**Background**

Coastal lifeguards and flood-rescue crews lose minutes reaching swimmers by boat. They need a red, rainproof rescue multicopter that carries lifebuoys out, drops them beside people in the water and speaks to them. Volunteers rig it from a van, often with wet gloves on.

**Goals**

- Carry eight of the crews' own lifebuoys: 560 mm outside, 336 mm inside, 88 mm thick, about 0.65 kg each.
- Release them two at a time, in four separate drops. A loss of power must not release any.
- Aim a loudspeaker 90 degrees to each side, and from level to straight down.
- Hover for 12 minutes with all eight lifebuoys aboard.
- Stay controllable and get home if any one rotor stops.
- Let a crew change batteries without tools and without fitting them the wrong way round.

**Constraints**

- With its blades turning, the craft fits in a circle of 2.6 m.
- It weighs no more than 50 kg at take-off with eight lifebuoys.
- It comes apart for the van without tools, into units no longer than 1.4 m.
- It withstands rain and spray to IP54.
- It survives a landing at 3 g with the lifebuoys aboard.
- Volume is 50 a year. Parts and labour should stay under €25,000 a craft, and tooling for the whole craft under €10,000.
- The maker is a small metal and plastics workshop. It can't lay up composites, and its tooling budget rules out steel moulds.

## Design

**Six arms, twelve rotors**

The worst flight case is a hover with eight lifebuoys. With straps and line a ring weighs 0.64 kg, so they add 5.1 kg. My tally of parts and wiring gives about 36.6 kg without rings and 41.8 kg with them.

One rotor may stop. Six single rotors would leave a dead arm. Twelve rotors on twelve arms survive a failure, but in a 2.6 m circle with 64 mm between tips their propellers shrink to about 485 mm. That gives 2.2 m² of disc and doubles the number of arms. I put two opposed 736 mm propellers on each of six arms instead. Pods 800 mm apart leave the same 64 mm between tips, and the six discs measure 2.55 m². The price is that each lower rotor works in the upper one's wash.

A pod lifts 41.8 × 9.81 / 6 = 68 N. Through 0.425 m² that ideally takes 553 W, or 3.3 kW for six. I reckon on just under half overall efficiency, so 6.8 kW from the packs. I estimate 1.5 N m at each motor, against 1.75 rated and 2.7 peak. At 45 kg it is about 1.6, and at 50 kg it would pass the rating, so 45 kg is my own ceiling.

If a rotor stops, its partner and one rotor in the opposite pod can run at 1.8 N m, with the other four pods at the same torque per motor. Lift is then unchanged (10 × 1.8 = 12 × 1.5) and yaw balances. That is 3 % over the rating, so getting home isn't shown yet: the motors must prove 1.8 N m for the whole flight back, or give way to larger ones.

**Twelve minutes, at a current that plugs can carry**

Two packs of 864 Wh work in parallel. Four fifths of 1,728 Wh at 6.8 kW lasts 12.2 minutes. At 43.2 V the hover draws 157 A, or 79 A through each 100 A dock. Half the voltage would put 157 A through each. A corner of each pack is cut off and its liner filled to match, so a turned pack stops above the dock. Four captive thumb screws hold the cover.

**Coming apart for the van**

Six folding arms would put six hinges and latches in the bending load. I make three lobes instead, each carrying two arms and held by one thumb screw. Vibration can loosen a screw tightened by hand, so each lobe and each boom also needs a spring catch that snaps in by itself and opens without tools. That need is missed so far. Still to be worked out are a catch that holds its unit alone with the screws loose, a place for it that spares the tang's weakest section and the saddle's 2 mm walls, and a release that a wet glove can reach. A lobe's square aluminium spar slides 85 mm into the frame's. Drawn tubes don't fit each other closely enough, so the frame's bore is broached to 28.3 mm and the lobe's tang milled to 28.2, which leaves 0.1 to 0.2 mm of play. The electrical sockets float 1.25 mm each way and follow guide pins, so the spar alone places the lobe.

At peak torque a lobe lifts about 248 N. The weakest section of the tang is at the clamp screw's hole, 371 mm inboard of the pods' line: at most 92 N m on about 1,090 mm³ gives 84 MPa, against a yield of 240. Welding softens the frame's spars at their roots, where the moment is larger, so the tray and top plate are bonded and riveted across them. Even without these a side spar's root would see 248 N × 0.574 m = 142 N m on 1,967 mm³, or 72 MPa, against a yield of about 110 as welded. Fatigue at the tang's hole and at the welds still has to be worked out. The arm tubes are 34.9 mm across with 1.2 mm walls. At the fork each takes 124 N × 0.413 m = 51 N m on 1,036 mm³, or 49 MPa.

**A skin without steel moulds**

Carbon laminate would be lighter, but this maker can't lay it up. I buy the propellers in carbon and build the rest as a welded 6061 frame under a skin. At 50 craft a year, the tooling limit decides how that skin is made. The two large shells are vacuum-formed ASA, 2.2 mm thick, parted along the hull's widest line so that each draws off a cheap one-sided mould. Lobes, fairings, mast and cover are sintered PA12, which needs no tooling.

Pod housings are milled from 6061. Each motor stands on a turned plate that closes the pod with an O-ring, with a second ring under the motor's foot. The speed controller lies against the inside of that plate, which carries its heat out into the rotor's wash. Bulkheads and side braces are laser-cut and folded.

**Holding rings without power**

Separate landing legs would add cost and mass beside the droppers, so the droppers are the legs. Each has three posts on rubber feet, standing inside a pair of rings with about 12 mm to spare at each post. Three hooked claws hold the lower ring 54 mm off the ground.

A servo for each claw would mean twelve servos, all holding load. I use one per dropper, with a crank and three push rods. Two rings weigh 12.5 N, so each claw takes 4.2 N at 78 mm, or 0.33 N m. On its 12 mm lever that pushes the rod with 27 N. Shut, the crank stands 4 degrees past dead centre, where each rod acts on an arm of about 1.6 mm: 3 × 27 × 1.6 presses it on its stop with 0.13 N m. A spring adds 0.1. To open, the servo overcomes both, and then the spring's 0.28 N m at full swing, with 1 N m rated. Its 84 degrees take 0.7 s.

Two droppers clamp on each boom. At 3 g a dropper takes 41.8 × 9.81 × 3 / 4 = 308 N. The boom is weakest at its wire hole, 28 mm from the middle: 308 N × 0.42 m = 130 N m on about 610 mm³ gives 213 MPa. 6061 would be close to yield, so the boom is 7075. The pylon wings above are milled from 7075 plate and hollowed to a 1.5 mm skin.

**Speaking downward**

The horn hangs under the front half of the hull in a two-armed yoke. Pan runs on two 6803 bearings round a hollow spindle that passes the wires. A servo turns it through equal gears. A 15 m/s side wind, 138 Pa on about 0.013 m² at 90 mm, asks for roughly 0.2 N m. Tilt is driven directly. The driver partly balances the horn, and even 0.5 kg at 100 mm would need only 0.5 N m. Both servos are rated at 1 N m.

**Wires, assembly and service**

Each pod has an 80 A fuse and an AWG10 pair, led beside the spar and inside the arm. Dropper leads run through pylons and booms, with a plug pair for each lead at the saddles.

The frame is welded in a jig with mandrels in the spars, then takes its plates and power board. Bulkheads, collars and the lower shell follow, then the upper shell and mast. The avionics deck comes up from below with the gimbal already on it, and can be lowered again for service once the pylons are unbolted. Pylons, booms and lobes are built on the bench and added last, before packs and propellers.

**Check against the brief**

- Eight rings in four drops, held without power: met by the layout. Clean release is to be tested. The swinging claws clear the ground by only 12 mm, so loading needs firm, level ground, with the rotors off.
- Speaker angles: met, 90 degrees each way and 0 to 90 down.
- Twelve minutes: 12.2 calculated, with almost no margin. To be tested.
- One rotor stopped: to be tested. Losing a pack is worse, as the other dock then carries 157 A against 100 continuous, and the craft must land at once. Over swimmers it can't, so docks and packs are specified to carry 220 A for two minutes, which a heating test has to prove. The hover takes up to 211 A: 7.6 kW at my 45 kg ceiling, from a nearly empty pack at 36 V. The craft has at most those two minutes to get clear of the swimmers and down, and only 68 s if a fifth of the pack's 20 Ah is left. It may not get home, as one pack holds only half the charge left; any added mass shortens the hover.
- Batteries: met, keyed and changed without tools.
- Circle: met, 2.34 m.
- Mass: 41.8 kg by tally, to be weighed.
- Van: met, if the propellers on each lobe are turned parallel to its spar; in line with each other they would span 1.54 m. The longest unit is then a boom with its droppers, 1.27 m, released by two knurled screws. With its booms off, the hull would rest on the speaker, whose horn can reach 282 mm below the pylon feet. A welded stand 300 mm high, not in the model yet, is to come with each craft and carry the hull by those feet.
- Wet gloves: not shown. The booms' screws have heads only 11 mm across, the lobes' have heads only 4 mm high, and the plugs at the saddles are small; all have to be tried with gloves on, and enlarged if they fail.
- IP54: to be tested. Pods and battery cover are sealed, but the hull breathes through filters and drains, so its boards are lacquered.
- Landing at 3 g: to be tested. The rubber feet see 10.5 kg each if all twelve share the load, which is already too much for a 15 mm foot rated at 9. The booms bend and tilt the droppers, so one foot may take most of a dropper's load. The feet are therefore 20 mm across, in harder rubber, and rated for 35 kg; that covers a whole dropper's load on one foot at my 45 kg ceiling (45 × 3 / 4 = 34). If the four droppers share the load equally, the boom holds on paper too, with 213 MPa against a yield of about 500 for 7075-T6. Pylons, bulkheads, clamps and posts, and a landing on one dropper first, still need their sums.
- Colour: met, the hull and lobes are painted red.
- Cost: not costed, neither the €25,000 for parts and labour nor the €10,000 for tooling; both need quotes. Formed shells, sintered fairings, plain tube and droppers that double as legs serve it.
- At full thrust a pod draws an estimated 63 A. The lobe contacts are rated at 70 A, but the feed's wires heat up, so I accept it for seconds only. The autopilot, whose limits have yet to be set up, must end full thrust by itself after 5 s and bring the motors back to 2 N m on average, or about 40 A a pod. That still covers a stopped rotor at 45 kg, which asks for 1.6 × 12 / 10 = 1.9 N m. As this leaves only 0.1 N m for steering, single motors may still go up to 2.7 N m for moments. 2 N m is 14 % over the motors' rating, and six pods at 40 A put 120 A through each 100 A dock. A heating test of motors, docks, feed and contacts has to confirm the 5 s and the 2 N m, and set the pause before the next burst. With one pack lost the autopilot must hold the draw to the other's 220 A, as six pods at full thrust would take 378 A.

The model that follows doesn't yet have the catches or the stand. They, the autopilot's limits, the heating tests and every other sum and test left open above hold up its release, and until then it shouldn't fly over people.

design.py (build123d, millimetres) builds the pieces and their assembly, and ends with product, the parts list, where each made piece names the folder of its shop programs. Its other words: bodies: what moves as one, the first standing still; joins: how the copies of a body hold; joints: a tree, each at 0 in the pose drawn; stops: copies that meet at the end of a range; loops: pins that close a linkage; couples: gears, screws, belts and cables; springs: their two ends; order: each copy with the way it comes from, and how far; show: about six seconds of the product at work; yearly: how many are made in a year; spec: the ratings, loads, sizes and flows of such a product; drives: what moves each axis; tools: tool points with their payload; balances: it walks, flies, swims or balances; harnesses: wires and cables with their ends, holds and runs, cut to length. Part 1 of 5:

FILE: design.py
"""Twelve-rotor coaxial rescue drone with a speaker gimbal and four lifebuoy droppers."""

import functools
import math
from collections import defaultdict

from build123d import *


def polar(r, degrees):
    return r * math.cos(math.radians(degrees)), r * math.sin(math.radians(degrees))


def facing(point, normal):
    """The mouth of a hole or the seat of a screw: at point, with z along the outward normal."""
    return Location(Plane(point, z_dir=normal))


def radial(r, degrees, z=0):
    return facing((*polar(r, degrees), z), (*polar(1, degrees), 0))


def corners(x, y):
    return [(x, y), (-x, y), (-x, -y), (x, -y)]


UP, DOWN = (0, 0, 1), (0, 0, -1)
STANDING = (Align.CENTER, Align.CENTER, Align.MIN)
HANGING = (Align.CENTER, Align.CENTER, Align.MAX)
PITCH = {2.5: 0.45, 3: 0.5, 4: 0.7, 5: 0.8, 6: 1, 8: 1.25}  # ISO coarse threads
CLEAR = {2.2: 2.4, 2.5: 2.7, 3: 3.4, 4: 4.5, 5: 5.5}
CLINCH_HOLE = {3: 4.2, 4: 5.4, 5: 6.4}
RIVET_HOLE, CLOSE_M4 = 4.1, 4.1
LEAD_IN, EDGE_BREAK = 0.5, 0.3
# Flanged plastic bushes: bore, outside, length, flange.
CLAW_BUSH, CABLE_BUSH, NECK_BUSH, WING_BUSH = (6, 8, 10, 12), (8, 10, 10, 15), (8, 10, 5.5, 15), (8, 10, 15, 15)
BUSH_FLANGE = 1
FOAM_T, SEAL_T = 3, 2  # closed-cell foam of seals and pads, free and fitted

# ---------------------------------------------------------------- sizes: layout
WHEELBASE = 1600
ARM_Z = 669  # height of the arms and of the pods' middles
LOBES = (-30, 90, 210)  # right shoulder, tail, left shoulder
FORK_ANGLE = 64  # between a lobe and each of its arms
ARM_LENGTH = WHEELBASE / 4 / math.sin(math.radians(FORK_ANGLE))
FORK_R = polar(WHEELBASE / 2, 30)[0] - polar(ARM_LENGTH, FORK_ANGLE)[0]
# Pods, named as seen from ahead: lobe, side of the fork, angles of the parked upper and lower blades.
PODS = {"front right": (0, -1, 38, 36), "right": (0, 1, 57, 67), "rear right": (1, -1, 0, 161),
        "rear left": (1, 1, 40, 33), "left": (2, -1, 117, 70), "front left": (2, 1, 11, 27)}

# ---------------------------------------------------------------- sizes: skin
SHELL = 2.2
SKIN = 1.5  # wall of the sintered lobes
DRAFT, LEAST_BLEND, GLUE_GAP = 2, 8, 0.25
ROOT_T, ROOT_RIM, ROOT_NECK, ROOT_HALF = 2.5, 10, 14, 60  # the rib that closes a lobe
CHINE_Z = 644  # the shells part on the chine, which falls toward the nose ahead of the shoulders
FRONT_CHINE, CHINE_BREAK = [(0, 576), (18, 576), (99, 597), (162, 628), (217, CHINE_Z)], -150  # x, z; y
BELLY_Z, COAMING_Z, OPENING_R = 521, 713, 7
LAND_SIDE, MAST_LAND_SIDE = (25, 6), (6, 4.5)  # draft and edge radius of the flat seats
COLLAR_R, COLLAR_T, COLLAR_LAP = 300, 12, 10
BAY_W, BAY_L, BAY_Y = 168, 358, -9
COAMING_W, COAMING_L = 222, 410
HATCH_W, HATCH_L, HATCH_RIM = 338, 250, 12
# Along y: crown z; then x and z of the bonnet crease, the chine and the bilge; keel z.
HULL_ROWS = [
    (-402, 590, 10, 588, 18, 576, 10, 564, 562),
    (-394, 603, 18, 599, 32, 580, 20, 557, 554),
    (-375, 626, 29, 619, 52, 585, 35, 547, 543),
    (-340, 657, 49, 645, 77, 591, 54, 537, 533),
    (-300, 683, 72, 670, 99, 597, 74, 531, 528),
    (-260, 701, 94, 691, 116, 605, 92, 528, 526),
    (-222, 710, 114, 706, 131, 613, 100, 527, 525),
    (-150, 711, 125, 710, 144, 628, 108, 527, 525),
    (0, 711, 126, 710, 151, 640, 112, 527, 525),
    (120, 711, 124, 710, 148, CHINE_Z, 112, 527, 525),
    (200, 710, 116, 708, 138, CHINE_Z, 104, 556, 552),
    (250, 708, 86, 703, 112, CHINE_Z, 82, 593, 590),
    (COLLAR_R, 704, 48, 698, 84, CHINE_Z, 55, 622, 620),
]
# The shoulder's sections fan out from a point ahead of it, from fore-and-aft (0) to the collar (30 degrees):
# crown z; front, back and z of the top creases; front, its z and back of the chine; front, back and z of the bilges; keel z.
SHOULDER_FAN = 320
SHOULDER_ROWS = [
    (0, 705, -95, 165, 700, -165, 598, 245, -135, 175, 588, 586),
    (6, 707, -76, 116, 703, -143, 606, 192, -112, 133, 594, 592),
    (11, 708, -60, 92, 704, -116, 616, 150, -85, 104, 601, 599),
    (16, 708, -55, 74, 702.5, -95, 627, 122, -68, 84, 607, 605),
    (22, 706, -53, 59, 700, -86, 635, 100, -61, 68, 614, 612),
    (30, 704, -48, 48, 698, -84, CHINE_Z, 84, -55, 55, 622, 620),
]
LOBE_ROWS = [  # along a lobe, as HULL_ROWS
    (312, 704, 48, 698, 84, 644, 55, 622, 620),
    (370, 701, 43, 697, 78, 649, 52, 630, 628),
    (430, 698, 37, 695, 74, 656, 50, 638, 636),
    (480, 696, 36, 694, 72, 663, 48, 643, 641),
    (515, 695, 30, 693, 50, 666, 34, 645, 643),
    (538, 691, 20, 689, 28, 667, 21, 649, 647),
]
NACELLE_ROWS = [  # along y: x at the chine's height; x and z of the lower outer corner
    (-223, 238, 180, 529),
    (-130, 235, 190, 523),
    (140, 199, 190, 523),
    (270, 158, 143, 586),
]
NACELLE_INNER_X, NACELLE_EDGE = -30, 3.5
# Along an arm, from the fork: half width toward the hull, half width away from it, half height.
ARM_ROWS = [(0, 54, 24, 24.5), (60, 56, 23.5, 23.5), (120, 44, 22.5, 22), (250, 29, 20.5, 20.3), (388, 19, 19, 19)]
ARM_SEAM, FAIRING_WALL = 120, 1.2
INTAKE_LIP = [(222, -196, 612), (184, -175, 526), (109, -214, 530)]  # three points of the raked mouth
INTAKE_BACK, INTAKE_RAKE, INTAKE_WALL = -141, 6, 5.5  # the duct's back wall: its foot, and how far it leans forward
INTAKE_ROOT, INTAKE_SEAM, INTAKE_FLANGE = 102, 0.7, (8.4, 4, 604)  # the flange: reach, thickness, top
GRILLE = [(122, 12), (181, 12), (208, 77), (144, 71)]  # across and up that wall
GRILLE_T, GRILLE_RIM, GRILLE_SLOT, GRILLE_PITCH = 0.91, 6, 2.5, 6
INTAKE_D, INTAKE_HOLES = 18, [(147, 32), (171, 32), (156, 56), (180, 56)]  # behind the grille
VENT_AT, VENT_D, VENT_PITCH, VENT_FILTER = (126, 236), 12, 16, (42, 36)
BOSS_D, BOSS_H, BOSS_FLANGE = 10, 12, (14, 2.5)  # bonded into the upper shell, for inserts
STRIP_LAP, STRIP_T, STRIP_GAP = 6, 2, 0.08  # strips behind the shells' seam
FIN_X, FIN_T, NACELLE_ROOF = 138, 8, 655
FIN = [(212, 0), (266, 0), (282, 12), (260, 19), (234, 7)]  # y, and height over the roof
SCOOP_FROM, SCOOP_TO, SCOOP_FLOOR, SCOOP_HALF = 336, 474, 684.5, (29, 17)
LATCH_L, LATCH_W, LATCH_Z, LATCH_T, LATCH_STEM, LOCK_R = 36, 26, 704.5, 2.5, 12, 322
LATCH_TONGUE = [(-2, 1), (1, 1), (10, -14), (5, -14), (-0.5, 0), (-2, 0)]
LENS_Z, CAMERA_D, CAMERA_HOLE = FRONT_CHINE[0][1], 15.5, 15.875
CAMERA_PLACE = facing((0, HULL_ROWS[0][0], LENS_Z), (0, -1, 0))
CAP_W, CAP_H, CAP_T, CAP_BOSS, CAP_SCREW_Y = 40, 28, 5, (25, 10), 8
ANTENNA_D, ANTENNA_H, ANTENNA_Z, ANTENNA_NECK = 26, 55, 696, 14
MAST_FOOT, MAST_HEAD = (52, 216, 298, COAMING_Z), (44, 249, 336, 822)  # width, front y, rear y, z
MAST_SCREWS, MAST_WIRE_Y, MAST_WIRE_D = [(-8, 286), (8, 286)], 252, 20
PUCK_Y, PUCK_D, PUCK_H, PUCK_SPIGOT = 298, 77, 19, 36
BUTTON_Z, BUTTON_HOLE, PORT_Z, PORT_W = 767, 22, 801, 16
COVER_Z, COVER_FRONT, COVER_REAR = COAMING_Z + SEAL_T, -197, 176
COVER_SECTION = [(104, 0), (103, 6), (98, 20), (72, 38)]  # half width, height
HOOPS, HOOP_W, HOOP_PROUD = (-180, -52, 98), 16, 7
GRIP_W, GRIP_FLARE, GRIP_L, GRIP_FLOOR, GRIP_GAP = 88, 12, 64, 18.8, 20.5
FLUTES, FLUTE_PITCH, FLUTE_W, COVER_LIP = 5, 28, 3, (4, 6, 5)  # the lip: beside the cover, ahead of it, height
COVER_SCREWS, COVER_STOP, COVER_SEAT = [(x, y) for x in (-95, 95) for y in (-195, 169)], 10, 8
KEEPER = (3.5, 1)  # the O-ring that keeps a thumb screw in the cover

# ---------------------------------------------------------------- sizes: frame and arms
TUBE_WALL = 1.6
ARM_D, ARM_WALL = 34.925, 1.2
PLUG_D, PLUG_L, PLUG_BORE, PLUG_PIN = 32.4, 50, 27, 25  # bonded plugs, pinned by one screw
NODE_T, NODE_SHOULDER, NODE_BACK, NODE_BACK_HALF = 35, 32, 14, 34
NODE_FRONT, NODE_FRONT_HALF, _ = Vector(NODE_SHOULDER, -NODE_T / 2).rotate(Axis.Z, FORK_ANGLE)
NODE_WIRE_Y, NODE_WIRE_D, NODE_WIRE_DEPTH = 24.5, 15, 25
SPIGOT, SPIGOT_L, SPIGOT_BORE, SPIGOT_Z = 25.2, 45, 18, -3.3
PLUG_BORE_DEPTH, SPIGOT_BORE_DEPTH = 80, 67  # the three bores meet under the antenna
SPAR, SPAR_WALL, RAIL_W = 31.75, 2.1, 19.05
LOBE_SPAR, LOBE_SPAR_FROM, SOCKET_END = 28.575, 250, 335  # a lobe's spar slides into the frame's
# Both are machined there, to H9/h9: the frame's bore is broached (+0.05), the lobe's tang milled (-0.05)
SPAR_BORE, TANG, TANG_L, TANG_R, TANG_RUNOUT = 28.3, 28.2, 89, 1, 3.048
BROACHED_WALL = (SPAR - SPAR_BORE) / 2
SPAR_Z, SPAR_END = ARM_Z + SPIGOT_Z, FORK_R - NODE_BACK
CROSS_PITCH = 187
RAIL_X = CROSS_PITCH / 2  # two square bays
RAIL_L = 2 * CROSS_PITCH + RAIL_W
SIDE_SPAR_FROM = (RAIL_X + RAIL_W / 2) / math.cos(math.radians(LOBES[0]))
TAIL_SPAR_FROM = BAY_Y + RAIL_L / 2
PLATE_T, PLATE_REACH = 1.52, 262
TRAY_Z = SPAR_Z - SPAR / 2 - PLATE_T
TRAY_WINDOW_D, TRAY_WINDOW_PITCH, TRAY_WINDOW_Y = 46, 56, 114  # a row under each pack, between its mats
SPAR_RIVETS, RAIL_RIVETS = (205, 240), (-160, 0, 160)
# The lobes' connectors, D-sub shell size B: flange, screw pitch, body behind the flange, the socket's nose
DSUB_FLANGE, DSUB_SCREWS, DSUB_BODY, DSUB_NOSE = (53, 12.5, 0.8), 47.04, (41.3, 10.7, 8), (38.4, 7.9, 6.2)
DSUB_R, DSUB_MATED, DSUB_Y, DSUB_Z = 2.5, 6.7, 33, 660.5  # corners; from flange to flange; their place in a collar
FLOAT, FLOAT_LIFT = 1.25, 0.5  # a socket's room in its recess, each way across and along
GASKET, GASKET_SQUEEZE, GASKET_RIM = (54, 17), 1.1, (57, 25)  # squeezed between a socket's body and the rim
SOCKET_PLATE, SOCKET_PLATE_ROW, PEG_D = (58, 27), 10.5, 2.5
SOCKET_PLATE_SCREWS, SOCKET_PEGS = corners(22, SOCKET_PLATE_ROW), [(0, side * SOCKET_PLATE_ROW) for side in (-1, 1)]
SOCKET_RECESS = DSUB_FLANGE[2] + FLOAT_LIFT
# A plug's guide pins find the socket's flange holes before the shells meet
GUIDE_D, GUIDE_L, GUIDE_CONE, GUIDE_TIP, GUIDE_HEX, GUIDE_STUD = 2.8, 13, 4, 0.6, (5, 2), 14

# ---------------------------------------------------------------- sizes: pods
POD_D, POD_BORE, POD_H = 88, 84, 54
STUB_PAD, STUB_D, STUB_SHOULDER, STUB_BLEND = 46, 40, 57, 8
TUBE_L = ARM_LENGTH - NODE_SHOULDER - STUB_SHOULDER
PLATE_LIP, PLATE_FLOOR, PLATE_H, PLATE_RECESS = 2, 3, 10.3, 71
RIM_POCKET_R, RIM_POCKET_W, RIM_POCKET_ARC = 34, 11, 60  # in a plate's rim, between its threads
CORD, GROOVE_W, GROOVE_DEPTH, GROOVE_Z = 1.5, 2, 1.15, -8  # O-rings, squeezed by 23 %
SPIGOT_RING, FOOT_RING = 81, 72  # their bores: round a plate's spigot, and under a motor's foot
MOTOR_FACE = POD_H / 2 + PLATE_LIP
POD_SCREW_Z, POD_SCREW_ANGLES, POD_THREAD = 24, (45, 135, 225, 315), 3.7
MOTOR_D, MOTOR_H, MOTOR_HOLES = 80, 42, corners(16, 16)  # motor foot: four M4 on a 32 square
MOTOR_BEARINGS, STACK_Z, STACK_H, END_TURNS = (3, 27), 11, 20, 3
PHASE_X, PHASE_HOLE = 28.5, 12
ESC_BASE, ESC_SIZE = 1.5, (23, 60, 11)
WINDOW_W, WINDOW_H, WINDOW_R = 23, 36, 3.5
LENS_BACK, LIGHT_BOARD = 35.5, (22, 36, 1.6)
LENS_SCREWS = [radial(POD_D / 2, a, z) for a in (-21, 21) for z in (-15, 15)]
HUB_D, HUB_T, HUB_BORE = 44, 7, 10  # propeller seat: 10 spigot, four M3 on a 23 circle
PROP_BORE = HUB_BORE + 0.2
PROP_HOLES = [polar(11.5, 45 + 90 * k) for k in range(4)]
WASHER_D, WASHER_T = 32, 3
# Along a 29 x 9.5 inch blade: leading edge, trailing edge, pitch angle, thickness.
BLADE_ROWS = [(16, 13, -13, 0, 5.6), (45, 18, -20, 11, 5), (90, 26, -33, 21, 4.4), (130, 28, -36, 16.5, 4),
              (190, 25, -32, 11.5, 3.5), (250, 20, -27, 8.7, 3), (310, 14, -21, 7, 2.4), (350, 7, -16, 6.2, 1.8),
              (368, -2, -12, 6, 1.3)]
BLADE_EDGE, BLADE_CAMBER = 0.9, 0.03

# ---------------------------------------------------------------- sizes: supply and avionics
# A pack holds 48 upright 21700 cells of 5 Ah and 71 g, twelve in series and four side by side: 864 Wh. They nest in
# seven rows, 135 deep; the strip beside them takes the socket and the management board.
PACK, PACK_R, PACK_KEY, PACK_PLAY, MAT_T = (164, 164, 78), 8, 16, 0.5, 2
PACK_Z = TRAY_Z + PLATE_T + MAT_T
HANDLE_W, HANDLE_REACH, HANDLE_D, HANDLE_LUG = 116, 55, 6, (8, 16, 10)
PAD, PAD_Y = (80, 30), (-62, 30)
DOCK, DOCK_Y, DOCK_ENTRY, DOCK_HOLE = (56, 16), 27, 10, 2.2
DOCK_LEGS = [*((pole, middle + x, y) for pole, middle in ((1, -14), (2, 14)) for x, y in corners(2.1, 2.1) + corners(6.3, 2.1)),
             (3, 0, -2.5), (4, 0, 2.5)]  # minus, plus, and the pack's data pair
BAY_TURNS = (0, 180)  # the rear pack, its liner and its dock are the front ones turned round
DOCKS = [Rot(0, 0, turn) * Pos(0, -DOCK_Y) for turn in BAY_TURNS]
POWER_BOARD, POST_H = (160, 170, 2), 12
POWER_POSTS = [*corners(73, 78), (-73, 0), (73, 0), (-12, 0), (12, 0)]  # the last two, between the docks, take the packs' push
POWER_BOARD_Z = TRAY_Z + PLATE_T - POST_H
DECK_T, WEEP_D, WEEP_HOLES = 1.9, 2.5, [(-100, -65), (100, 65)]
DECK_TOP = BELLY_Z - SEAL_T
DECK_Z = DECK_TOP - DECK_T
BULKHEAD_Y, BULKHEAD_FLANGE, BULKHEAD_H, BULKHEAD_T, BEND_R = 122, 24, TRAY_Z - DECK_TOP, 3.04, 3.2
BULKHEAD_FOOT, BULKHEAD_HEAD, BULKHEAD_GAP = 166, 112, 54  # half widths
BULKHEAD_WINDOW = (124, 70, 78)  # width, height, middle over the deck
FLANGE_Y, DECK_SCREW_X, PYLON_SCREW_X, KEY_HOLE = 111, 80, (124, 137, 158), 7.5
BRACE_T, BRACE_BEND, BRACE_BAR, BRACE_TAB, BRACE_PITCH, BRACE_SCREW = 1.9, 2, 12, (22, 24), 88, 13
PAYLOAD_BOARD, PAYLOAD_Y, PAYLOAD_POSTS = (100, 70, 1.6), -2, corners(45, 30)
AUTOPILOT, AUTOPILOT_Y, DAMPER_W, DAMPER_H = (84, 44, 16), 66, 8, 6
MODULE, MODULE_X, MODULE_SCREW_Y = (56, 84, 22), 88, 32  # the radio and the converter
GROMMET_HOLE, GROMMET_BORE, PYLON_WIRE = 12, 8, (145, 82)
TIE_MOUNT, TIE_MOUNT_H = 13, 3.4
VOLTS, POD_AMPS, PHASE_AMPS = 43.2, 29, 20  # in the hover at the greatest take-off mass, 45 kg
MOTOR_AMPS, POD_FUSE, CONTACT_AMPS = 22, 80, 70  # ratings of a motor, a pod's fuse and a lobe's heavy contacts
POD_BUNDLE = 11.2  # across a pod's wires in their braid
SERVO_AMPS, SERVO_STALL = 0.4, 1.2  # at its rated torque, and stalled


def servo_nets(number):
    return ["GND", f"+24V{number}", f"SERVO{number}", f"POS{number}"]


# On the power board's edge: the way a pod's outlets face, and the mouths of its XT90 and its JST GH.
POD_OUTLETS = {"front right": (180, (-88, -62.5), (-80, -45.5)), "right": (180, (-88, -28.5), (-80, -11)),
               "rear right": (90, (-34, 89), (-17, 85)), "rear left": (90, (34, 89), (17, 85)),
               "left": (0, (88, -28.5), (80, -11)), "front left": (0, (88, -62.5), (80, -45.5))}
# Upright sockets of the two boards: use, place, and the nets of their pins.
POWER_SOCKETS = {"J3": ("arming switch", (56, 58), ["ARM", "ARMED"]),
                 "J4": ("converter", (0, 56), ["GND", "VAUX"]),
                 "J5": ("motor signals", (0, -66), [*(f"PWM{k + 1}" for k in range(12)), "HOLD", "GND"]),
                 "J6": ("first supply", (28, -60), ["+5VA", "+5VA", "AMPS", "VOLTS", "GND", "GND"]),
                 "J7": ("second supply", (-28, -60), ["+5VB", "+5VB", "CANH", "CANL", "GND", "GND"])}
PAYLOAD_SOCKETS = {"J1": ("converter", (39, 0), ["GND", "+24V"]),
                   "J2": ("speaker", (-18, -29), ["SPEAKER", "GND", "AUDIO", "AUDIO_RETURN", None]),
                   "J3": ("radio", (-45, 16), ["RADIO", "GND", "AUDIO", "AUDIO_RETURN", None, None]),
                   "J4": ("autopilot", (16, 29), ["CMD", "REPLY", "GND"])}
# The servos' sockets: x, y, JST series, pins. Pan and tilt each have a plug of their own, so that aiming the speaker
# can't open a dropper through a swapped lead; a dropper's socket lies in the corner that its lead comes from.
SERVO_SOCKETS = {"front right dropper": (28, -29, "PH", 4), "rear right dropper": (28, 29, "PH", 4),
                 "front left dropper": (-34, -29, "PH", 4), "rear left dropper": (-34, 29, "PH", 4),
                 "speaker pan": (14, -29, "XA", 4), "speaker tilt": (-3.5, -29, "XA", 5)}
# Sockets in the lids of autopilot and radio: x, y, JST series, pins; a series has its pitch, width and depth.
JST = {"GH": (1.25, 4.6, 3.2), "PH": (2, 4.9, 4.7)}
AUTOPILOT_SOCKETS = {"motor signals": (0, -12, "GH", 14), "first supply": (-28, -12, "GH", 6),
                     "second supply": (28, -12, "GH", 6), "payload": (16, 0, "GH", 3), "radio": (-32, 10, "GH", 4),
                     "satellite": (10, 12, "GH", 7)}
RADIO_SOCKETS = {"camera": (21, -31, "GH", 3), "data": (-12, 33, "GH", 4), "supply": (14, 27, "PH", 6)}
AERIAL_JACKS, SMA_D, SMA_H = [(9, -31), (-5, -31), (-19, -31)], 6.35, 8

# ---------------------------------------------------------------- sizes: servo (standard case, round horn)
SERVO_L, SERVO_W, SERVO_EARS, SERVO_EAR_T = 40.4, 20, 54.5, 2.5
SERVO_MID, SERVO_UP, SERVO_DOWN, HORN_FACE = -10.1, 10, 26.7, 17
SERVO_HOLES = [(SERVO_MID + x, y) for x, y in corners(24.75, 5)]
HORN_HOLES = [(-7, 0), (7, 0)]
HOOD_H, HOOD_WINDOW = 40, (30, 22)

# ---------------------------------------------------------------- sizes: speaker gimbal
PAN_Y, TILT_Z = -95, 264
BASE_D, BASE_Z = 112, 426
BASE_SCREWS = [(-45, -15), (45, -15), (-15, 46)]
PAN_BEARING, PAN_BEARING_PITCH = (17, 26, 5), 14  # 6803
PAN_SEAT = PAN_BEARING[1] + 0.1  # the outer rings are bonded in
TILT_BEARING = (8, 16, 5)  # 688
GEAR_TEETH, GEAR_MODULE, GEAR_W, PAN_SERVO_TURN = 30, 1, 6, 25
GEAR_CENTRES = GEAR_TEETH * GEAR_MODULE
GEAR_Z = DECK_Z - HOOD_H - HORN_FACE - GEAR_W
GEAR_HUB_D, GEAR_HUB_H = 27, GEAR_Z - BASE_Z - PAN_BEARING_PITCH - PAN_BEARING[2]
GEAR_TURN = 180 / GEAR_TEETH - PAN_SERVO_TURN % (360 / GEAR_TEETH)  # a gap faces a tooth of the pinion
GEAR_SCREW = radial(GEAR_HUB_D / 2, 0, -4)  # through the hub into the spindle's wall: the speaker hangs on it
HEAD, HEAD_TOP, HEAD_POCKET, HEAD_ROOF = (74, 64, 38), 420, (60, 59), 4
SPINDLE_FLANGE, SPINDLE_FLANGE_T, SPINDLE_SHOULDER, SPINDLE_BORE, SPINDLE_L = 44, 4, 19.5, CABLE_BUSH[1], 40
SPINDLE_HOLES = [polar(17, 45 + 90 * k) for k in range(4)]
YOKE_IN, YOKE_OUT, YOKE_W, YOKE_PAD = 69, 81, 38, 6
YOKE = [(HEAD[0] / 2, 138), (HEAD[0] / 2, 107), (YOKE_IN, 60), (YOKE_IN, -21), (YOKE_OUT, -21), (YOKE_OUT, 64),
        (HEAD[0] / 2 + YOKE_PAD, 120), (HEAD[0] / 2 + YOKE_PAD, 138)]  # x, and z over the tilt axis
YOKE_SCREWS = [(-11, 131), (11, 131)]  # y, z
YOKE_WINDOW = (22, 42, 89)  # width, height, middle
SERVO_COVER, SERVO_COVER_Z = (27, 38, 76), 17
SERVO_COVER_SCREWS, YOKE_WIRE_Z = [(-14, -15), (14, 49)], 46
CAN_D, CAN_FRONT, CAN_BACK, CAN_WALL = 88, -24, 62, 2.5
CAN_SCREWS = [Rot(90, 0, 0) * radial(CAN_D / 2, a, -CAN_FRONT - 5) for a in (90, 210, 330)]
SPEAKER_WIRE = facing((0, 46, 30), (0, 1, 1))
# Along the horn: y, width, height, corner radius.
HORN_ROWS = [(CAN_FRONT, 86, 86, 42), (-60, 90, 87, 40), (-95, 104, 91, 35), (-128, 140, 99, 26), (-156, 192, 110, 16)]
HORN_BEAD = (1.5, 4)  # round the mouth: height, width
HORN_WALL, REFLECTOR_TIP, REFLECTOR_D, HORN_DISC = 2.5, -138, (58, 42), (37, 16, 0.91)

# ---------------------------------------------------------------- sizes: carrier
BEAM_X, BEAM, BEAM_WALL = 145, (66, 290, 70), 1.6
# A wing's x runs down its slope from the end of the bulkheads' feet; z = 0 is its top.
WING_DROOP, WING_T, WING_SKIN, WING_WALL, WING_BEVEL, BOLT_SEAT = 16, 26, 1.5, 2.5, 1.5, 10
WING_ROOT, WING_RIB, WING_TIP, WING_LUG = 10, 14, 260, (-46, 99, 123)  # the lug's end and sides
WING_EDGE = [(WING_ROOT, 133), (181, 74), (228, 60), (WING_TIP, 57)]
WING_WINDOW = [(29, 74), (141, 30)]
WING_POCKET = [(144, 32), (WING_ROOT + WING_RIB, 79), (WING_ROOT + WING_RIB, 125), (195, 67), (195, 42), (207, 42), (207, 63.5),
               (245, 55), (245, 42), (WING_TIP - WING_WALL, 42)]
WING_WIRE_D = WING_BUSH[1] + 0.1
WING_FLUTE, FLUTE_CUTTER = (110, 10, 0.8), 50  # along each long edge: length, height, depth
FOOT_SCREWS, FOOT_SCREW_SEAT, WING_WIRE_Y = [(x, y) for x in (201, 251) for y in (-48, 48)], 6, 84
FOOT_SPIGOT, FOOT_ROOM, FOOT_POCKETS, FOOT_R, FOOT_THREAD = 16, (57.5, 84), [(62, 84), (30, 106)], 8.5, 11.5
FOOT_BOSS, FOOT_RELIEF_DEPTH = 12, 25  # the spigot is hollow on both sides of its lock screws' bosses
BOOM_X, BOOM_Z, BOOM_D, BOOM_WALL = 375, 335, 31.75, 1.2
DROPPER_Y = 450
CLAMP_W, CLAMP_L, CLAMP_BASE, CLAMP_BORE, CLAMP_SLIT = 38.1, 50.8, 21, 31.8, 1.2
CLAMP_LUG, PINCH_HOLES = (26.5, -7, 6), [(22.5, -15), (22.5, 15)]  # the lug's reach, bottom and top
CLAMP_HOLES, CLAMP_THREAD, WIRE_HOLE = [(-14.5, -18), (14.5, 18)], 8.2, 10.3
BOOM_L, BOOM_SLOT, CAP_PLUG = 2 * DROPPER_Y + CLAMP_L, 6.35, 19
SADDLE, SADDLE_WALL, SADDLE_FLOOR, SADDLE_R, SADDLE_CLAMP_Y = (66, 110, 40), 2, 3, 9, 28
SADDLE_Z = BOOM_Z + CLAMP_BASE
LOCK_Z, DRAIN_D, SADDLE_DRAINS = 33, 3, [(-24, 0), (24, 0)]  # the lock screws over the saddle's underside; its drains

# ---------------------------------------------------------------- sizes: dropper (r from its column, z from the floor)
CLAW_ANGLES = (90, 210, 330)
STAR_Z, STAR_T, STAR_REACH, STAR_HUB, STAR_HUB_Y = 258, 19, 83, (46, 70), -6
STAR_RECESS, STAR_COUNTERBORE, STAR_THREAD, NECK_R, NECK_WALL = 1, 13, 9, 3, 1.2
NECK_POCKET, HOOD_POCKET, STAR_POCKET_DEPTH = (32, 20.2, 5.5), (18, SERVO_L, 5.5), 16  # width, length, radius
NECK_H = BOOM_Z - CLAMP_BASE - STAR_Z - STAR_T + STAR_RECESS
TRUSS_T, WHEEL_AT, WHEEL_D, WHEEL_T = 16, (73, 267.5), 22, 5
WHEEL_HOLES = [polar(7.3, 45 + 90 * k) for k in range(4)]
POST_R, POST_W, POST_T, POST_TOP, POST_THREAD, KNEE_Z = 146, 20, 12, 241, 10.5, 256
TRUSS = [(61, 255), (84, 255), (132, POST_TOP), (156, POST_TOP), (156, KNEE_Z), (136, KNEE_Z), (128, 265), (84, 280),
         (61, 280)]
TRUSS_WINDOW, TRUSS_WINDOW_STEP = [(86, 258), (95, 255.3), (101, 271), (92, 274)], (12.5, -3.8)
FINGER_T = 6
FINGER_PAD, FINGER_PAD_AT = (16, 13, 12), 12  # foam under a finger, so far from its tip
FINGER = [(139, KNEE_Z), (160, KNEE_Z), (205, 247), (238, 236.5), (240, 240), (206, 252), (160, KNEE_Z + FINGER_T),
          (139, KNEE_Z + FINGER_T)]
SPIDER_Z, SPIDER_T, SPIDER_R, SPIDER_W, BUSH_D = 158, 4.76, 110, 11, 12
POST_WINDOWS = [(210, 28), (176, 28), (98, 38), (54, 38)]  # middle, length
SOLE_D, SOLE_H, SOLE_STUD = 20, 10, 18  # rubber feet: on them the claws swing 12 clear of the ground
BUSH_BORE, BUSH_RELIEF, BUSH_ENDS, BUSH_LAND, SPIDER_HOLE = 8.2, 9, (-21, 37), 12, 4
CLAW_Z, CLAW_T, CLAW_LEVER = 130, 6.35, (7, -12)
CLAW = [(-10.5, 9), (-2, -26), (-2, -62), (33, -84), (85, -82), (85, -76), (40, -76), (8, -56), (8, -26), (15, -14), (9, 9)]
PIVOT_L, PIVOT_THREAD = 10.1, 9.5  # ISO 7379: a shoulder of 10 +0.25
CRANK_R, CRANK_D, CRANK_T, CRANK_HUB = 20, 50, 5, (18, 14)
# Shut, the crank stands past dead centre: a spring and the rings' weight press its pin on the stop, without power.
PAST_CENTRE, CRANK_SWING = 4, 84
STOP_R, STOP_D, STOP_L, STOP_THREAD, CRANK_PIN = 15, 7.938, 25, 7, (3, 24)
PIN_TURN = CLAW_ANGLES[0] - math.degrees(math.asin((STOP_D + CRANK_PIN[0]) / 2 / STOP_R))
# The spring gives 0.1 N m on the stop and 0.28 N m open
SPRING_WIRE, SPRING_R, SPRING_PITCH, SPRING_TURNS, SPRING_PRELOAD = 1.4, 7.5, 1.6, 6, 48
SPRING_Z, SPRING_LEG, HOOK_R, HOOK_L, HOOK_BEND = 16, 15, 13, 9, 2.8
BALL_D, BALL_L = 7, 8
CLAW_FACE = -POST_T / 2 - (PIVOT_L - CLAW_BUSH[2]) / 2 - BUSH_FLANGE - CLAW_T  # y of the claw's outer face
ROD_END = Vector(POST_R + CLAW_LEVER[0], CLAW_FACE - BALL_L / 2, CLAW_Z + CLAW_LEVER[1])
CRANK_TURN = math.degrees(math.atan2(ROD_END.Y, ROD_END.X)) + PAST_CENTRE
ROD_START = Vector(*polar(CRANK_R, CRANK_TURN), ROD_END.Z)
ROD_L = (ROD_END - ROD_START).length
CRANK_Z, CRANK_PIN_Z = ROD_END.Z + BALL_L / 2, 9.5
DROPPER_SERVO_Z, SHAFT_D, SHAFT_FLANGE = 218, 8, (21, 3)
SHAFT_L = DROPPER_SERVO_Z - HORN_FACE - CRANK_Z
RING_R, RING_HALF_W, RING_T, STRAP_T = 224, 56, 88, 0.6
RING_FACE_R, RING_EDGE_R = 68, 38
RING_Z = CLAW_Z + CLAW[5][1] + RING_T / 2  # the lower ring lies on the claws' hooks
STRAP_TURN, STRAP_ARC, LINE_D, RING_FALL = -21, 13, 8, 300


# ---------------------------------------------------------------- features
def bore(d, depth):
    """A flat-bottomed hole under each current location."""
    Cylinder(d / 2, depth, align=HANGING, mode=Mode.SUBTRACT)


def tapped(m, depth):
    """A blind thread under each current location, drilled three pitches deeper."""
    bore(m, depth)
    bore(m - PITCH[m], depth + 3 * PITCH[m])


def on_level(points, z, normal=UP):
    return [facing((x, y, z), normal) for x, y in points]


def outline(points, radius=0):
    """A polygon as a sketch, its corners rounded by one radius or by a list of them."""
    area = sum(a[0] * b[1] - a[1] * b[0] for a, b in zip(points, points[1:] + points[:1]))
    radii = radius if isinstance(radius, (list, tuple)) else [radius] * len(points)
    with BuildSketch(mode=Mode.PRIVATE) as sketch:
        Polygon(*(points if area > 0 else points[::-1]), align=None)
        for point, r in zip(points, radii):
            if r:
                fillet(sketch.vertices().sort_by_distance((*point, 0))[0], r)
    return sketch.sketch


def turned(profile, radius=0, mode=Mode.ADD):
    """Revolves a profile of (r, z) points about z."""
    revolve(Plane.XZ * outline(profile, radius), Axis.Z, mode=mode)


def both_sides(points):
    """A half outline and its mirror image about x = 0."""
    return [*points, *((-x, y) for x, y in points[::-1])]


def fore_and_aft(points):
    """A half outline and its mirror image about y = 0."""
    return [*points, *((x, -y) for x, y in points[::-1])]


def slab(x=(-999, 999), y=(-999, 999), z=(-999, 999)):
    """A box between the limits given."""
    return Solid.make_box(x[1] - x[0], y[1] - y[0], z[1] - z[0], Plane((x[0], y[0], z[0])))


def across_y(y):
    """A sketch plane at y, with the product's x and z as its axes; it faces the front."""
    return Plane.XZ.offset(-y)


# ---------------------------------------------------------------- lofting
def spaced(first, last, count):
    return [first + (last - first) * k / (count - 1) for k in range(count)]


def row_at(rows, x):
    """The row at x, on curves that pass through the given rows and never overshoot them."""
    rates = [[(v - u) / (b[0] - a[0]) for u, v in zip(a, b)] for a, b in zip(rows, rows[1:])]
    inner = [[2 * p * q / (p + q) if p * q > 0 else 0 for p, q in zip(a, b)] for a, b in zip(rates, rates[1:])]
    slopes = [rates[0], *inner, rates[-1]]
    k = min(max(sum(r[0] <= x for r in rows) - 1, 0), len(rows) - 2)
    h = rows[k + 1][0] - rows[k][0]
    t = (x - rows[k][0]) / h
    return [(1 + 2 * t) * (1 - t) ** 2 * a + t * (1 - t) ** 2 * h * p + t * t * (3 - 2 * t) * b + t * t * (t - 1) * h * q
            for a, b, p, q in zip(rows[k], rows[k + 1], slopes[k], slopes[k + 1])][1:]


def inset(points, ahead, wall):
    """An anticlockwise polygon moved in by a wall; ahead is the same polygon 1 mm further along the loft."""
    sides, moved = [], []
    for a, b, c, d in zip(points, points[1:] + points[:1], ahead, ahead[1:] + ahead[:1]):
        normal = Vector(a.Y - b.Y, b.X - a.X).normalized()
        sides.append((normal, [wall * math.hypot(1, normal.dot(run)) for run in (c - a, d - b)]))
    for p, (m, (_, s)), (n, (t, _)) in zip(points, sides[-1:] + sides, sides):
        moved.append(p + (m + n) * ((s + t) / 2 / (1 + m.dot(n))) + (m - n) * ((s - t) / 2 / max(1 - m.dot(n), 0.05)))
    return moved


def blended(points, inner, shares, lay):
    """A closed outline through the inner points. Its corners are concentric with those of points, each of which is blended
    over its share of the two sides that meet there."""
    def tangent_point(k, toward):
        side = points[toward] - points[k]
        least = min(LEAST_BLEND, (1 - shares[toward]) * side.length / 2)
        leg = max(shares[k] * side.length, least) - (inner[k] - points[k]).dot(side.normalized())
        return inner[k] + (inner[toward] - inner[k]).normalized() * max(leg, 0.5)

    bends = [[lay(p) for p in (tangent_point(k, k - 1), inner[k], tangent_point(k, (k + 1) % len(points)))]
             for k in range(len(points))]
    return Wire([edge for bend, after in zip(bends, bends[1:] + bends[:1])
                 for edge in (Edge.make_bezier(*bend), Edge.make_line(bend[2], after[0]))])


def along_x(s, p):
    return Vector(s, p.X, p.Y)


def along_y(s, p):
    return Vector(p.X, s, p.Y)


def along_fan(s, p):
    hub = Vector(COLLAR_R, -SHOULDER_FAN).rotate(Axis.Z, LOBES[0])
    return hub + Vector(*polar(SHOULDER_FAN + p.X, 90 - s), p.Y)


def faired(rows, shape, shares, stations, wall=0, lay=along_x, ruled=False):
    """A smooth solid through sections. shape turns a row into corners; with a wall, it is the room inside."""
    wires = []
    for s in stations:
        points, further = ([Vector(p) for p in shape(*row_at(rows, at))] for at in (s, s + 0.2))
        ahead = [p + (q - p) / (lay(s + 0.2, p) - lay(s, p)).length for p, q in zip(points, further)]
        wires.append(blended(points, inset(points, ahead, wall), shares, functools.partial(lay, s)))
    return Solid.make_loft(wires, ruled)


def stations_of(rows, shift=0):
    """The places of the rows, the first one shifted."""
    return [rows[0][0] + shift, *(row[0] for row in rows[1:])]


CREASES = (0.6, 0.25, 0.12, 0.16, 0.7, 0.16, 0.12, 0.25)  # keel and crown are broad, chines and bonnet lines crisp


def hull_shape(crown, top, top_z, chine, chine_z, bilge, bilge_z, keel):
    return [(0, keel), (bilge, bilge_z), (chine, chine_z), (top, top_z),
            (0, crown), (-top, top_z), (-chine, chine_z), (-bilge, bilge_z)]


def shoulder_shape(crown, top_a, top_b, top_z, chine_a, chine_z, chine_b, bilge_a, bilge_b, bilge_z, keel):
    return [(0, keel), (bilge_b, bilge_z), (chine_b, CHINE_Z), (top_b, top_z),
            (0, crown), (top_a, top_z), (chine_a, chine_z), (bilge_a, bilge_z)]


def nacelle_shape(chine, low_x, low_z):
    return [(NACELLE_INNER_X, low_z), (low_x, low_z), (chine, CHINE_Z), (chine - 2.5, NACELLE_ROOF),
            (NACELLE_INNER_X, NACELLE_ROOF)]


def duct_shape(chine, low_x, low_z):
    """The nacelle's floor and outer wall; hull and shoulder close the duct's other sides."""
    return [(0, low_z), (low_x, low_z), (1.5 * chine - 0.5 * low_x, 1.5 * CHINE_Z - 0.5 * low_z), (0, CHINE_Z + 60)]


def arm_shape(inner, outer, high):
    """An octagon that blends into an oval: round at the pod, wide toward the hull at the fork."""
    octagon = [polar(1 / math.cos(math.pi / 8), 22.5 + 45 * k) for k in range(8)]
    return [((inner - outer) / 2 + u * (inner + outer) / 2 if u > 0 else u * outer, v * high) for u, v in octagon]


def hull_body(wall=0):
    """The right half."""
    return faired(HULL_ROWS, hull_shape, CREASES, stations_of(HULL_ROWS, wall), wall, along_y).split(Plane.YZ)


def shoulder_body(wall=0):
    return faired(SHOULDER_ROWS, shoulder_shape, CREASES, spaced(0, SHOULDER_ROWS[-1][0], 11), wall, along_fan)


def nacelle_body(wall=0):
    shares = (0.05, 0.04, 0.02, 0.03, 0.05)
    return faired(NACELLE_ROWS, nacelle_shape, shares, stations_of(NACELLE_ROWS), wall, along_y, ruled=True)


def lobe_body(stations, wall=0):
    return faired(LOBE_ROWS, hull_shape, CREASES, stations, wall)


def arm_body(first, last, wall=0):
    return faired(ARM_ROWS, arm_shape, [0.45] * 8, spaced(first, last, 7), wall)


# ---------------------------------------------------------------- pieces: skin
def mast_section(row, wall=0):
    width, front, rear, z = row
    with BuildSketch(Plane.XY.offset(z), mode=Mode.PRIVATE) as sketch:
        with Locations((0, (front + rear) / 2)):
            RectangleRounded(width - 2 * wall, rear - front - 2 * wall, 8 - wall)
    return sketch.sketch


INTAKE_WALL_PLANE = Plane((0, INTAKE_BACK, BELLY_Z), x_dir=(1, 0, 0), z_dir=(0, *polar(-1, INTAKE_RAKE)))


def drafted_block(width, length, radius, plane, depth, draft, edge, wall):
    """A pad with its flat top on a plane, widening downward; edge is the radius round its top."""
    levels = []
    for z in (wall, depth):
        more = z * math.tan(math.radians(draft)) - wall / math.cos(math.radians(draft))
        with BuildSketch(plane.offset(-z), mode=Mode.PRIVATE) as level:
            RectangleRounded(width + 2 * more, length + 2 * more, radius + more)
        levels.append(level.sketch.face().outer_wire())
    pad = Solid.make_loft(levels)
    return pad.fillet(edge - wall, pad.faces().sort_by(Axis(plane.origin, plane.z_dir))[-1].edges())


def wedged(solid, y, z, way):
    """Gives the end of a body at y its draft, above and below the parting at z."""
    for side in (-1, 1):
        solid = solid.split(Plane((0, y, z), z_dir=(0, *polar(-way, side * DRAFT))))
    return solid


def end_edges(solid, way):
    """The edges round the end of a body that looks forward (-1) or aft."""
    edges = [edge for face in solid.faces() if face.normal_at().Y * way > 0.99 for edge in face.edges()]
    return [edge for edge in edges if edges.count(edge) == 1]

@functools.cache
def fuselage(wall=0):
    """The right half as one solid, with flat seats for cover, mast and deck; given a wall, the room inside it."""
    width, front, rear, _ = MAST_FOOT
    lands = [drafted_block(COAMING_W, COAMING_L, 12, Plane((0, BAY_Y, COAMING_Z)), 14, *LAND_SIDE, wall),
             drafted_block(width, rear - front - 2, 8, Plane((0, (front + rear) / 2, COAMING_Z)), 20, *MAST_LAND_SIDE, wall),
             drafted_block(HATCH_W + 2 * HATCH_RIM, HATCH_L + 2 * HATCH_RIM + 6, HATCH_RIM,
                           Plane((0, 5, BELLY_Z), x_dir=(1, 0, 0), z_dir=DOWN), 9, *LAND_SIDE, wall)]
    nacelle = wedged(nacelle_body(wall).split(INTAKE_WALL_PLANE.offset(-wall), Keep.BOTTOM),
                     NACELLE_ROWS[-1][0] - 1 - wall, CHINE_Z, 1)
    hull = wedged(hull_body(wall), HULL_ROWS[0][0] + wall + 0.1, LENS_Z, -1)
    nacelle = nacelle.fillet(NACELLE_EDGE - wall, end_edges(nacelle, -1) + end_edges(nacelle, 1)).split(Plane.YZ)
    with BuildPart(mode=Mode.PRIVATE) as body:
        for solid in (hull, shoulder_body(wall), nacelle, *(land.split(Plane.YZ) for land in lands)):
            add(solid)
    return body.part


def below_chine():
    """All that lies under the parting of the two shells."""
    ahead = [(-9, FRONT_CHINE[0][1]), *FRONT_CHINE[1:], (FRONT_CHINE[-1][0], 750), (-9, 750)]
    with BuildPart(mode=Mode.PRIVATE) as below:
        add(slab(z=(0, CHINE_Z)))
        extrude(across_y(CHINE_BREAK) * outline(ahead), 999, mode=Mode.SUBTRACT)
    return below.part


BAY_OPENING = Pos(0, BAY_Y, COAMING_Z) * RectangleRounded(BAY_W, BAY_L, OPENING_R)
HATCH_OPENING = Pos(0, 0, BELLY_Z) * RectangleRounded(HATCH_W, HATCH_L, OPENING_R)
BOSS_SEATS = on_level(COVER_SCREWS + MAST_SCREWS, COAMING_Z)


def vent_seat(side):
    """The inside of a nacelle's sloping floor, over its holes."""
    (y0, *_, z0), (y1, *_, z1) = NACELLE_ROWS[-2:]
    slope = math.atan2(z1 - z0, y1 - y0)
    floor = Pos(side * VENT_AT[0], VENT_AT[1], z0 + (VENT_AT[1] - y0) * math.tan(slope))
    return floor * Rot(math.degrees(slope), 0, 0) * Pos(0, 0, SHELL)


UPPER_SHELL_HOLES = [(BOSS_D + 0.3, BOSS_SEATS), (MAST_WIRE_D, on_level([(0, MAST_WIRE_Y)], COAMING_Z))]
# The cooling air's way in, behind the grilles, and out, through the nacelles' floors
LOWER_SHELL_HOLES = [(INTAKE_D, [Location(INTAKE_WALL_PLANE) * Pos(s * x, y) for s in (-1, 1) for x, y in INTAKE_HOLES]),
                     (VENT_D, [vent_seat(s) * Pos(p) for s in (-1, 1) for p in corners(VENT_PITCH / 2, VENT_PITCH / 2)])]


def shell(opening, holes, mode):
    outside, room, below = fuselage(), fuselage(SHELL), below_chine()
    with BuildPart() as part:
        add(outside)
        add(room, mode=Mode.SUBTRACT)
        add(below, mode=mode)
        mirror(about=Plane.YZ)
        extrude(opening, 2 * SHELL, both=True, mode=Mode.SUBTRACT)
        for d, mouths in [*holes, (CAMERA_HOLE, [CAMERA_PLACE])]:
            with Locations(*mouths):
                bore(d, 2 * SHELL)
    return part.part


def make_upper_shell():
    return shell(BAY_OPENING, UPPER_SHELL_HOLES, Mode.SUBTRACT)


def make_lower_shell():
    return shell(HATCH_OPENING, LOWER_SHELL_HOLES, Mode.INTERSECT)


def make_shell_boss():
    """Its flange bears under the shell; z = 0 is the shell's outside."""
    r, (flange, t) = BOSS_D / 2, BOSS_FLANGE
    with BuildPart() as boss:
        turned([(0, 0), (r, 0), (r, -SHELL - 0.1), (flange / 2, -SHELL - 0.1), (flange / 2, -SHELL - t), (r, -SHELL - 2 * t),
                (r, -BOSS_H), (0, -BOSS_H)])
        bore(5, 10)
    return boss.part


def seam_strip(body, region):
    """Laps the seam of the two shells from inside."""
    outer, inner, below = body(SHELL + STRIP_GAP), body(SHELL + STRIP_GAP + STRIP_T), below_chine()
    with BuildPart() as strip:
        add(outer)
        add([inner, Pos(0, 0, -STRIP_LAP) * below], mode=Mode.SUBTRACT)
        add(region, mode=Mode.INTERSECT)
        add(Pos(0, 0, STRIP_LAP) * below, mode=Mode.INTERSECT)
    return strip.part


def make_right_nose_strip():
    return seam_strip(hull_body, slab(y=(-385, -245)))


def make_right_flank_strip():
    return seam_strip(nacelle_body, slab(x=(150, 300), y=(20, 255)))


def left_hand(right):
    with BuildPart() as left:
        mirror(right, about=Plane.YZ)
    return left.part


def make_left_nose_strip():
    return left_hand(make_right_nose_strip())


def make_left_flank_strip():
    return left_hand(make_right_flank_strip())


@functools.cache
def make_right_intake():
    """Floor and outer wall of the duct with their raked lip, bonded to the hull by a flange."""
    a, b, c = map(Vector, INTAKE_LIP)

    def duct(wall):
        return faired(NACELLE_ROWS, duct_shape, [0.035] * 4, stations_of(NACELLE_ROWS[:2], -2), wall, along_y)

    outside, below, room = [hull_body(-INTAKE_SEAM), shoulder_body(-INTAKE_SEAM)], below_chine(), duct(INTAKE_WALL)
    flange = (duct(INTAKE_WALL - 0.3) - duct(INTAKE_FLANGE[0])).split(INTAKE_WALL_PLANE.offset(0.12))
    with BuildPart() as intake:
        add(nacelle_body().split(INTAKE_WALL_PLANE.offset(INTAKE_SEAM)))
        add(room, mode=Mode.SUBTRACT)
        add(flange.split(INTAKE_WALL_PLANE.offset(INTAKE_FLANGE[1]), Keep.BOTTOM) & slab(z=(0, INTAKE_FLANGE[2])))
        split(bisect_by=Plane(a, z_dir=(b - a).cross(c - a)))
        split(bisect_by=Plane.YZ.offset(INTAKE_ROOT))
        split(bisect_by=Plane(radial(COLLAR_R - 1, LOBES[0])), keep=Keep.BOTTOM)
        add(below, mode=Mode.INTERSECT)
        add(outside, mode=Mode.SUBTRACT)
    return intake.part


def make_left_intake():
    return left_hand(make_right_intake())


def make_fin():
    with BuildPart() as fin:
        extrude(Plane.YZ * outline(FIN, [0, 0, 4, 14, 50]), FIN_T / 2, both=True)
    return fin.part


def grille_window():
    points = [Vector(p) for p in GRILLE]
    return outline([(p.X, p.Y) for p in inset(points, points, GRILLE_RIM)], 2)


def make_intake_grille():
    (x0, z0), (x1, _), (x2, z2), (_, z3) = GRILLE
    heights = range(z0 + GRILLE_RIM + 3, z3 - GRILLE_RIM, GRILLE_PITCH)
    with BuildPart() as grille:
        with BuildSketch():
            add(outline(GRILLE, 4))
            with Locations(*[((x0 + x1) / 2 + (z - z0) * (x2 - x1) / (z2 - z0), z) for z in heights]):
                SlotOverall(x1 - x0 - 3 * GRILLE_RIM, GRILLE_SLOT, mode=Mode.SUBTRACT)
        extrude(amount=GRILLE_T)
    return grille.part


def make_intake_filter():
    """Open-cell foam inside the holes behind a grille: it passes air and stops spray"""
    with BuildPart() as mat:
        extrude(grille_window(), FOAM_T)
    return mat.part


def make_vent_filter():
    """The same foam, over the air's way out and over the deck's weep holes"""
    with BuildPart() as mat:
        with BuildSketch():
            RectangleRounded(*VENT_FILTER, 3)
        extrude(amount=FOAM_T)
    return mat.part


LOBE_ROOT = LOBE_ROWS[0][0]
SOCKET_SEATS, PLUG_SEATS = ({side: Location(Plane((r, side * DSUB_Y, DSUB_Z), x_dir=UP, z_dir=(way, 0, 0))) for side in (-1, 1)}
                            for r, way in ((LOBE_ROOT - DSUB_MATED - 2 * DSUB_FLANGE[2], 1), (LOBE_ROOT, -1)))
DSUB_HOLES = [(-DSUB_SCREWS / 2, 0), (DSUB_SCREWS / 2, 0)]
SOCKET_FLOOR = SOCKET_SEATS[1].position.X - COLLAR_R  # from a socket's seat to the back of the collar's web


def socket_window(size, play):
    """An opening with so much play round a connector's body or shell, and round its two guide pins."""
    pin = GUIDE_D + 2 * max(play, 0.3)
    with BuildSketch(mode=Mode.PRIVATE) as window:
        RectangleRounded(size[0] + 2 * play, size[1] + 2 * play, DSUB_R + play)
        SlotCenterToCenter(DSUB_SCREWS, pin)
    return window.sketch


def socket_seats():
    """For each socket a pad with a recess that it floats in, pegs and screw holes for its plate, and a rim for its gasket."""
    high = SOCKET_FLOOR + SOCKET_RECESS
    peg = round_unit([(0, 0), (PEG_D / 2, 0), (PEG_D / 2, PLATE_T), (PEG_D / 2 - LEAD_IN, PLATE_T + LEAD_IN),
                      (0, PLATE_T + LEAD_IN)])
    for seat in SOCKET_SEATS.values():
        top = seat * Pos(0, 0, SOCKET_RECESS)
        with Locations(seat * Pos(0, 0, -SOCKET_FLOOR)):
            Box(*GASKET_RIM, FOAM_T, align=HANGING)
            Box(*GASKET, FOAM_T, align=HANGING, mode=Mode.SUBTRACT)
        with Locations(top):
            Box(SOCKET_PLATE[0] + 1, SOCKET_PLATE[1] + 3, high, align=HANGING)
            Box(DSUB_FLANGE[0] + 2 * FLOAT, DSUB_FLANGE[1] + 2 * FLOAT, SOCKET_RECESS, align=HANGING, mode=Mode.SUBTRACT)
            with Locations(*SOCKET_PEGS):
                add(peg)
            with Locations(*SOCKET_PLATE_SCREWS):
                bore(1.7, high + FOAM_T)
        extrude(top * socket_window(DSUB_BODY, FLOAT), -high, mode=Mode.SUBTRACT)


def plug_seats():
    """For each plug a pad with its window and two holes for the guide pins' studs."""
    deep = DSUB_BODY[2]
    with Locations(*PLUG_SEATS.values()):
        Box(DSUB_FLANGE[0] + 2, DSUB_FLANGE[1] + 2, deep, align=HANGING)
        Box(DSUB_BODY[0] + 0.6, DSUB_BODY[1] + 0.6, deep, align=HANGING, mode=Mode.SUBTRACT)
        with Locations(*DSUB_HOLES):
            bore(CLEAR[3], deep)


def make_socket_plate():
    """Keeps a socket in its recess when the lobe is drawn off; the plug's shell passes through it."""
    window = socket_window([size + 2 for size in DSUB_NOSE[:2]], FLOAT)
    with BuildPart() as plate:
        with BuildSketch():
            RectangleRounded(*SOCKET_PLATE, 2)
            add(window, mode=Mode.SUBTRACT)
            for d, points in ((CLEAR[2.2], SOCKET_PLATE_SCREWS), (PEG_D + 0.3, SOCKET_PEGS)):
                with Locations(*points):
                    Circle(d / 2, mode=Mode.SUBTRACT)
        extrude(amount=PLATE_T)
    return plate.part


def make_socket_gasket():
    """Presses on a socket's body all round: it keeps the socket in the middle of its float, and shuts the gap."""
    window = socket_window(DSUB_BODY, -GASKET_SQUEEZE)
    with BuildPart() as gasket:
        with BuildSketch():
            RectangleRounded(*GASKET, 0.5)
            add(window, mode=Mode.SUBTRACT)
        extrude(amount=FOAM_T)
    return gasket.part


def square_bar(side, first, last):
    """A square prism on a spar's line."""
    return slab((first, last), (-side / 2, side / 2), (SPAR_Z - side / 2, SPAR_Z + side / 2))


def make_lobe_collar():
    """The grey band: it closes the hull, carries the skin on the spar and holds the sockets that a lobe plugs into."""
    rows = [(x, *HULL_ROWS[-1][1:]) for x in (COLLAR_R - 2 * COLLAR_LAP, COLLAR_R + COLLAR_T)]

    def band(first, last, wall=0):
        return faired(rows, hull_shape, CREASES, [COLLAR_R + first, COLLAR_R + last], wall)

    with BuildPart() as collar:
        add([band(0, COLLAR_T), band(-COLLAR_LAP, 0, SHELL + 1)])
        add([band(2, COLLAR_T + 1, 5), band(-COLLAR_LAP - 1, 0, SHELL + 3)], mode=Mode.SUBTRACT)
        add(square_bar(SPAR + 5, COLLAR_R, LOBE_ROOT))
        add(square_bar(SPAR + 0.3, COLLAR_R, LOBE_ROOT), mode=Mode.SUBTRACT)
        socket_seats()
    return collar.part


def make_lobe_root():
    """Closes a lobe and holds its plugs. Its neck is bonded on the lobe's spar; its sleeve clears the frame's."""
    with BuildPart() as root:
        add(lobe_body(spaced(LOBE_ROOT, LOBE_ROOT + ROOT_RIM, 3), SKIN + 0.15))
        add(lobe_body([LOBE_ROOT + ROOT_T, LOBE_ROOT + ROOT_RIM + 1], 2 * SKIN), mode=Mode.SUBTRACT)
        add(slab(y=(-ROOT_HALF, ROOT_HALF)), mode=Mode.INTERSECT)
        add([square_bar(SPAR + 5, LOBE_ROOT, SOCKET_END + 2), square_bar(LOBE_SPAR + 4, SOCKET_END, SOCKET_END + ROOT_NECK)])
        add([square_bar(SPAR + 1.6, LOBE_ROOT, SOCKET_END + 0.3), square_bar(LOBE_SPAR + 0.3, LOBE_ROOT, SPAR_END)],
            mode=Mode.SUBTRACT)
        for end, size in ((0, 1), (-1, LEAD_IN)):
            chamfer(root.faces().sort_by(Axis.X)[end].inner_wires()[0].edges(), size)
        plug_seats()
        with Locations((LOCK_R, 0, LATCH_Z)):
            bore(LATCH_STEM + 0.6, LATCH_Z - SPAR_Z)
    return root.part


def scoop(grown=0):
    """The long hollow on top of a lobe."""
    wide, narrow = SCOOP_HALF
    levels = []
    for z, more in ((SCOOP_FLOOR - grown, grown - 7), (LATCH_Z + 2, grown + 2)):
        first, last = SCOOP_FROM - more, SCOOP_TO + more
        points = [(first, -wide - more), (last, -narrow - more), (last, narrow + more), (first, wide + more)]
        levels.append((Pos(0, 0, z) * outline(points, 14 + more)).face().outer_wire())
    return Solid.make_loft(levels)


def arm_place(side):
    """An arm's frame in its lobe's: x along the tube, from the fork."""
    return Pos(FORK_R, 0, ARM_Z) * Rot(0, 0, side * FORK_ANGLE)
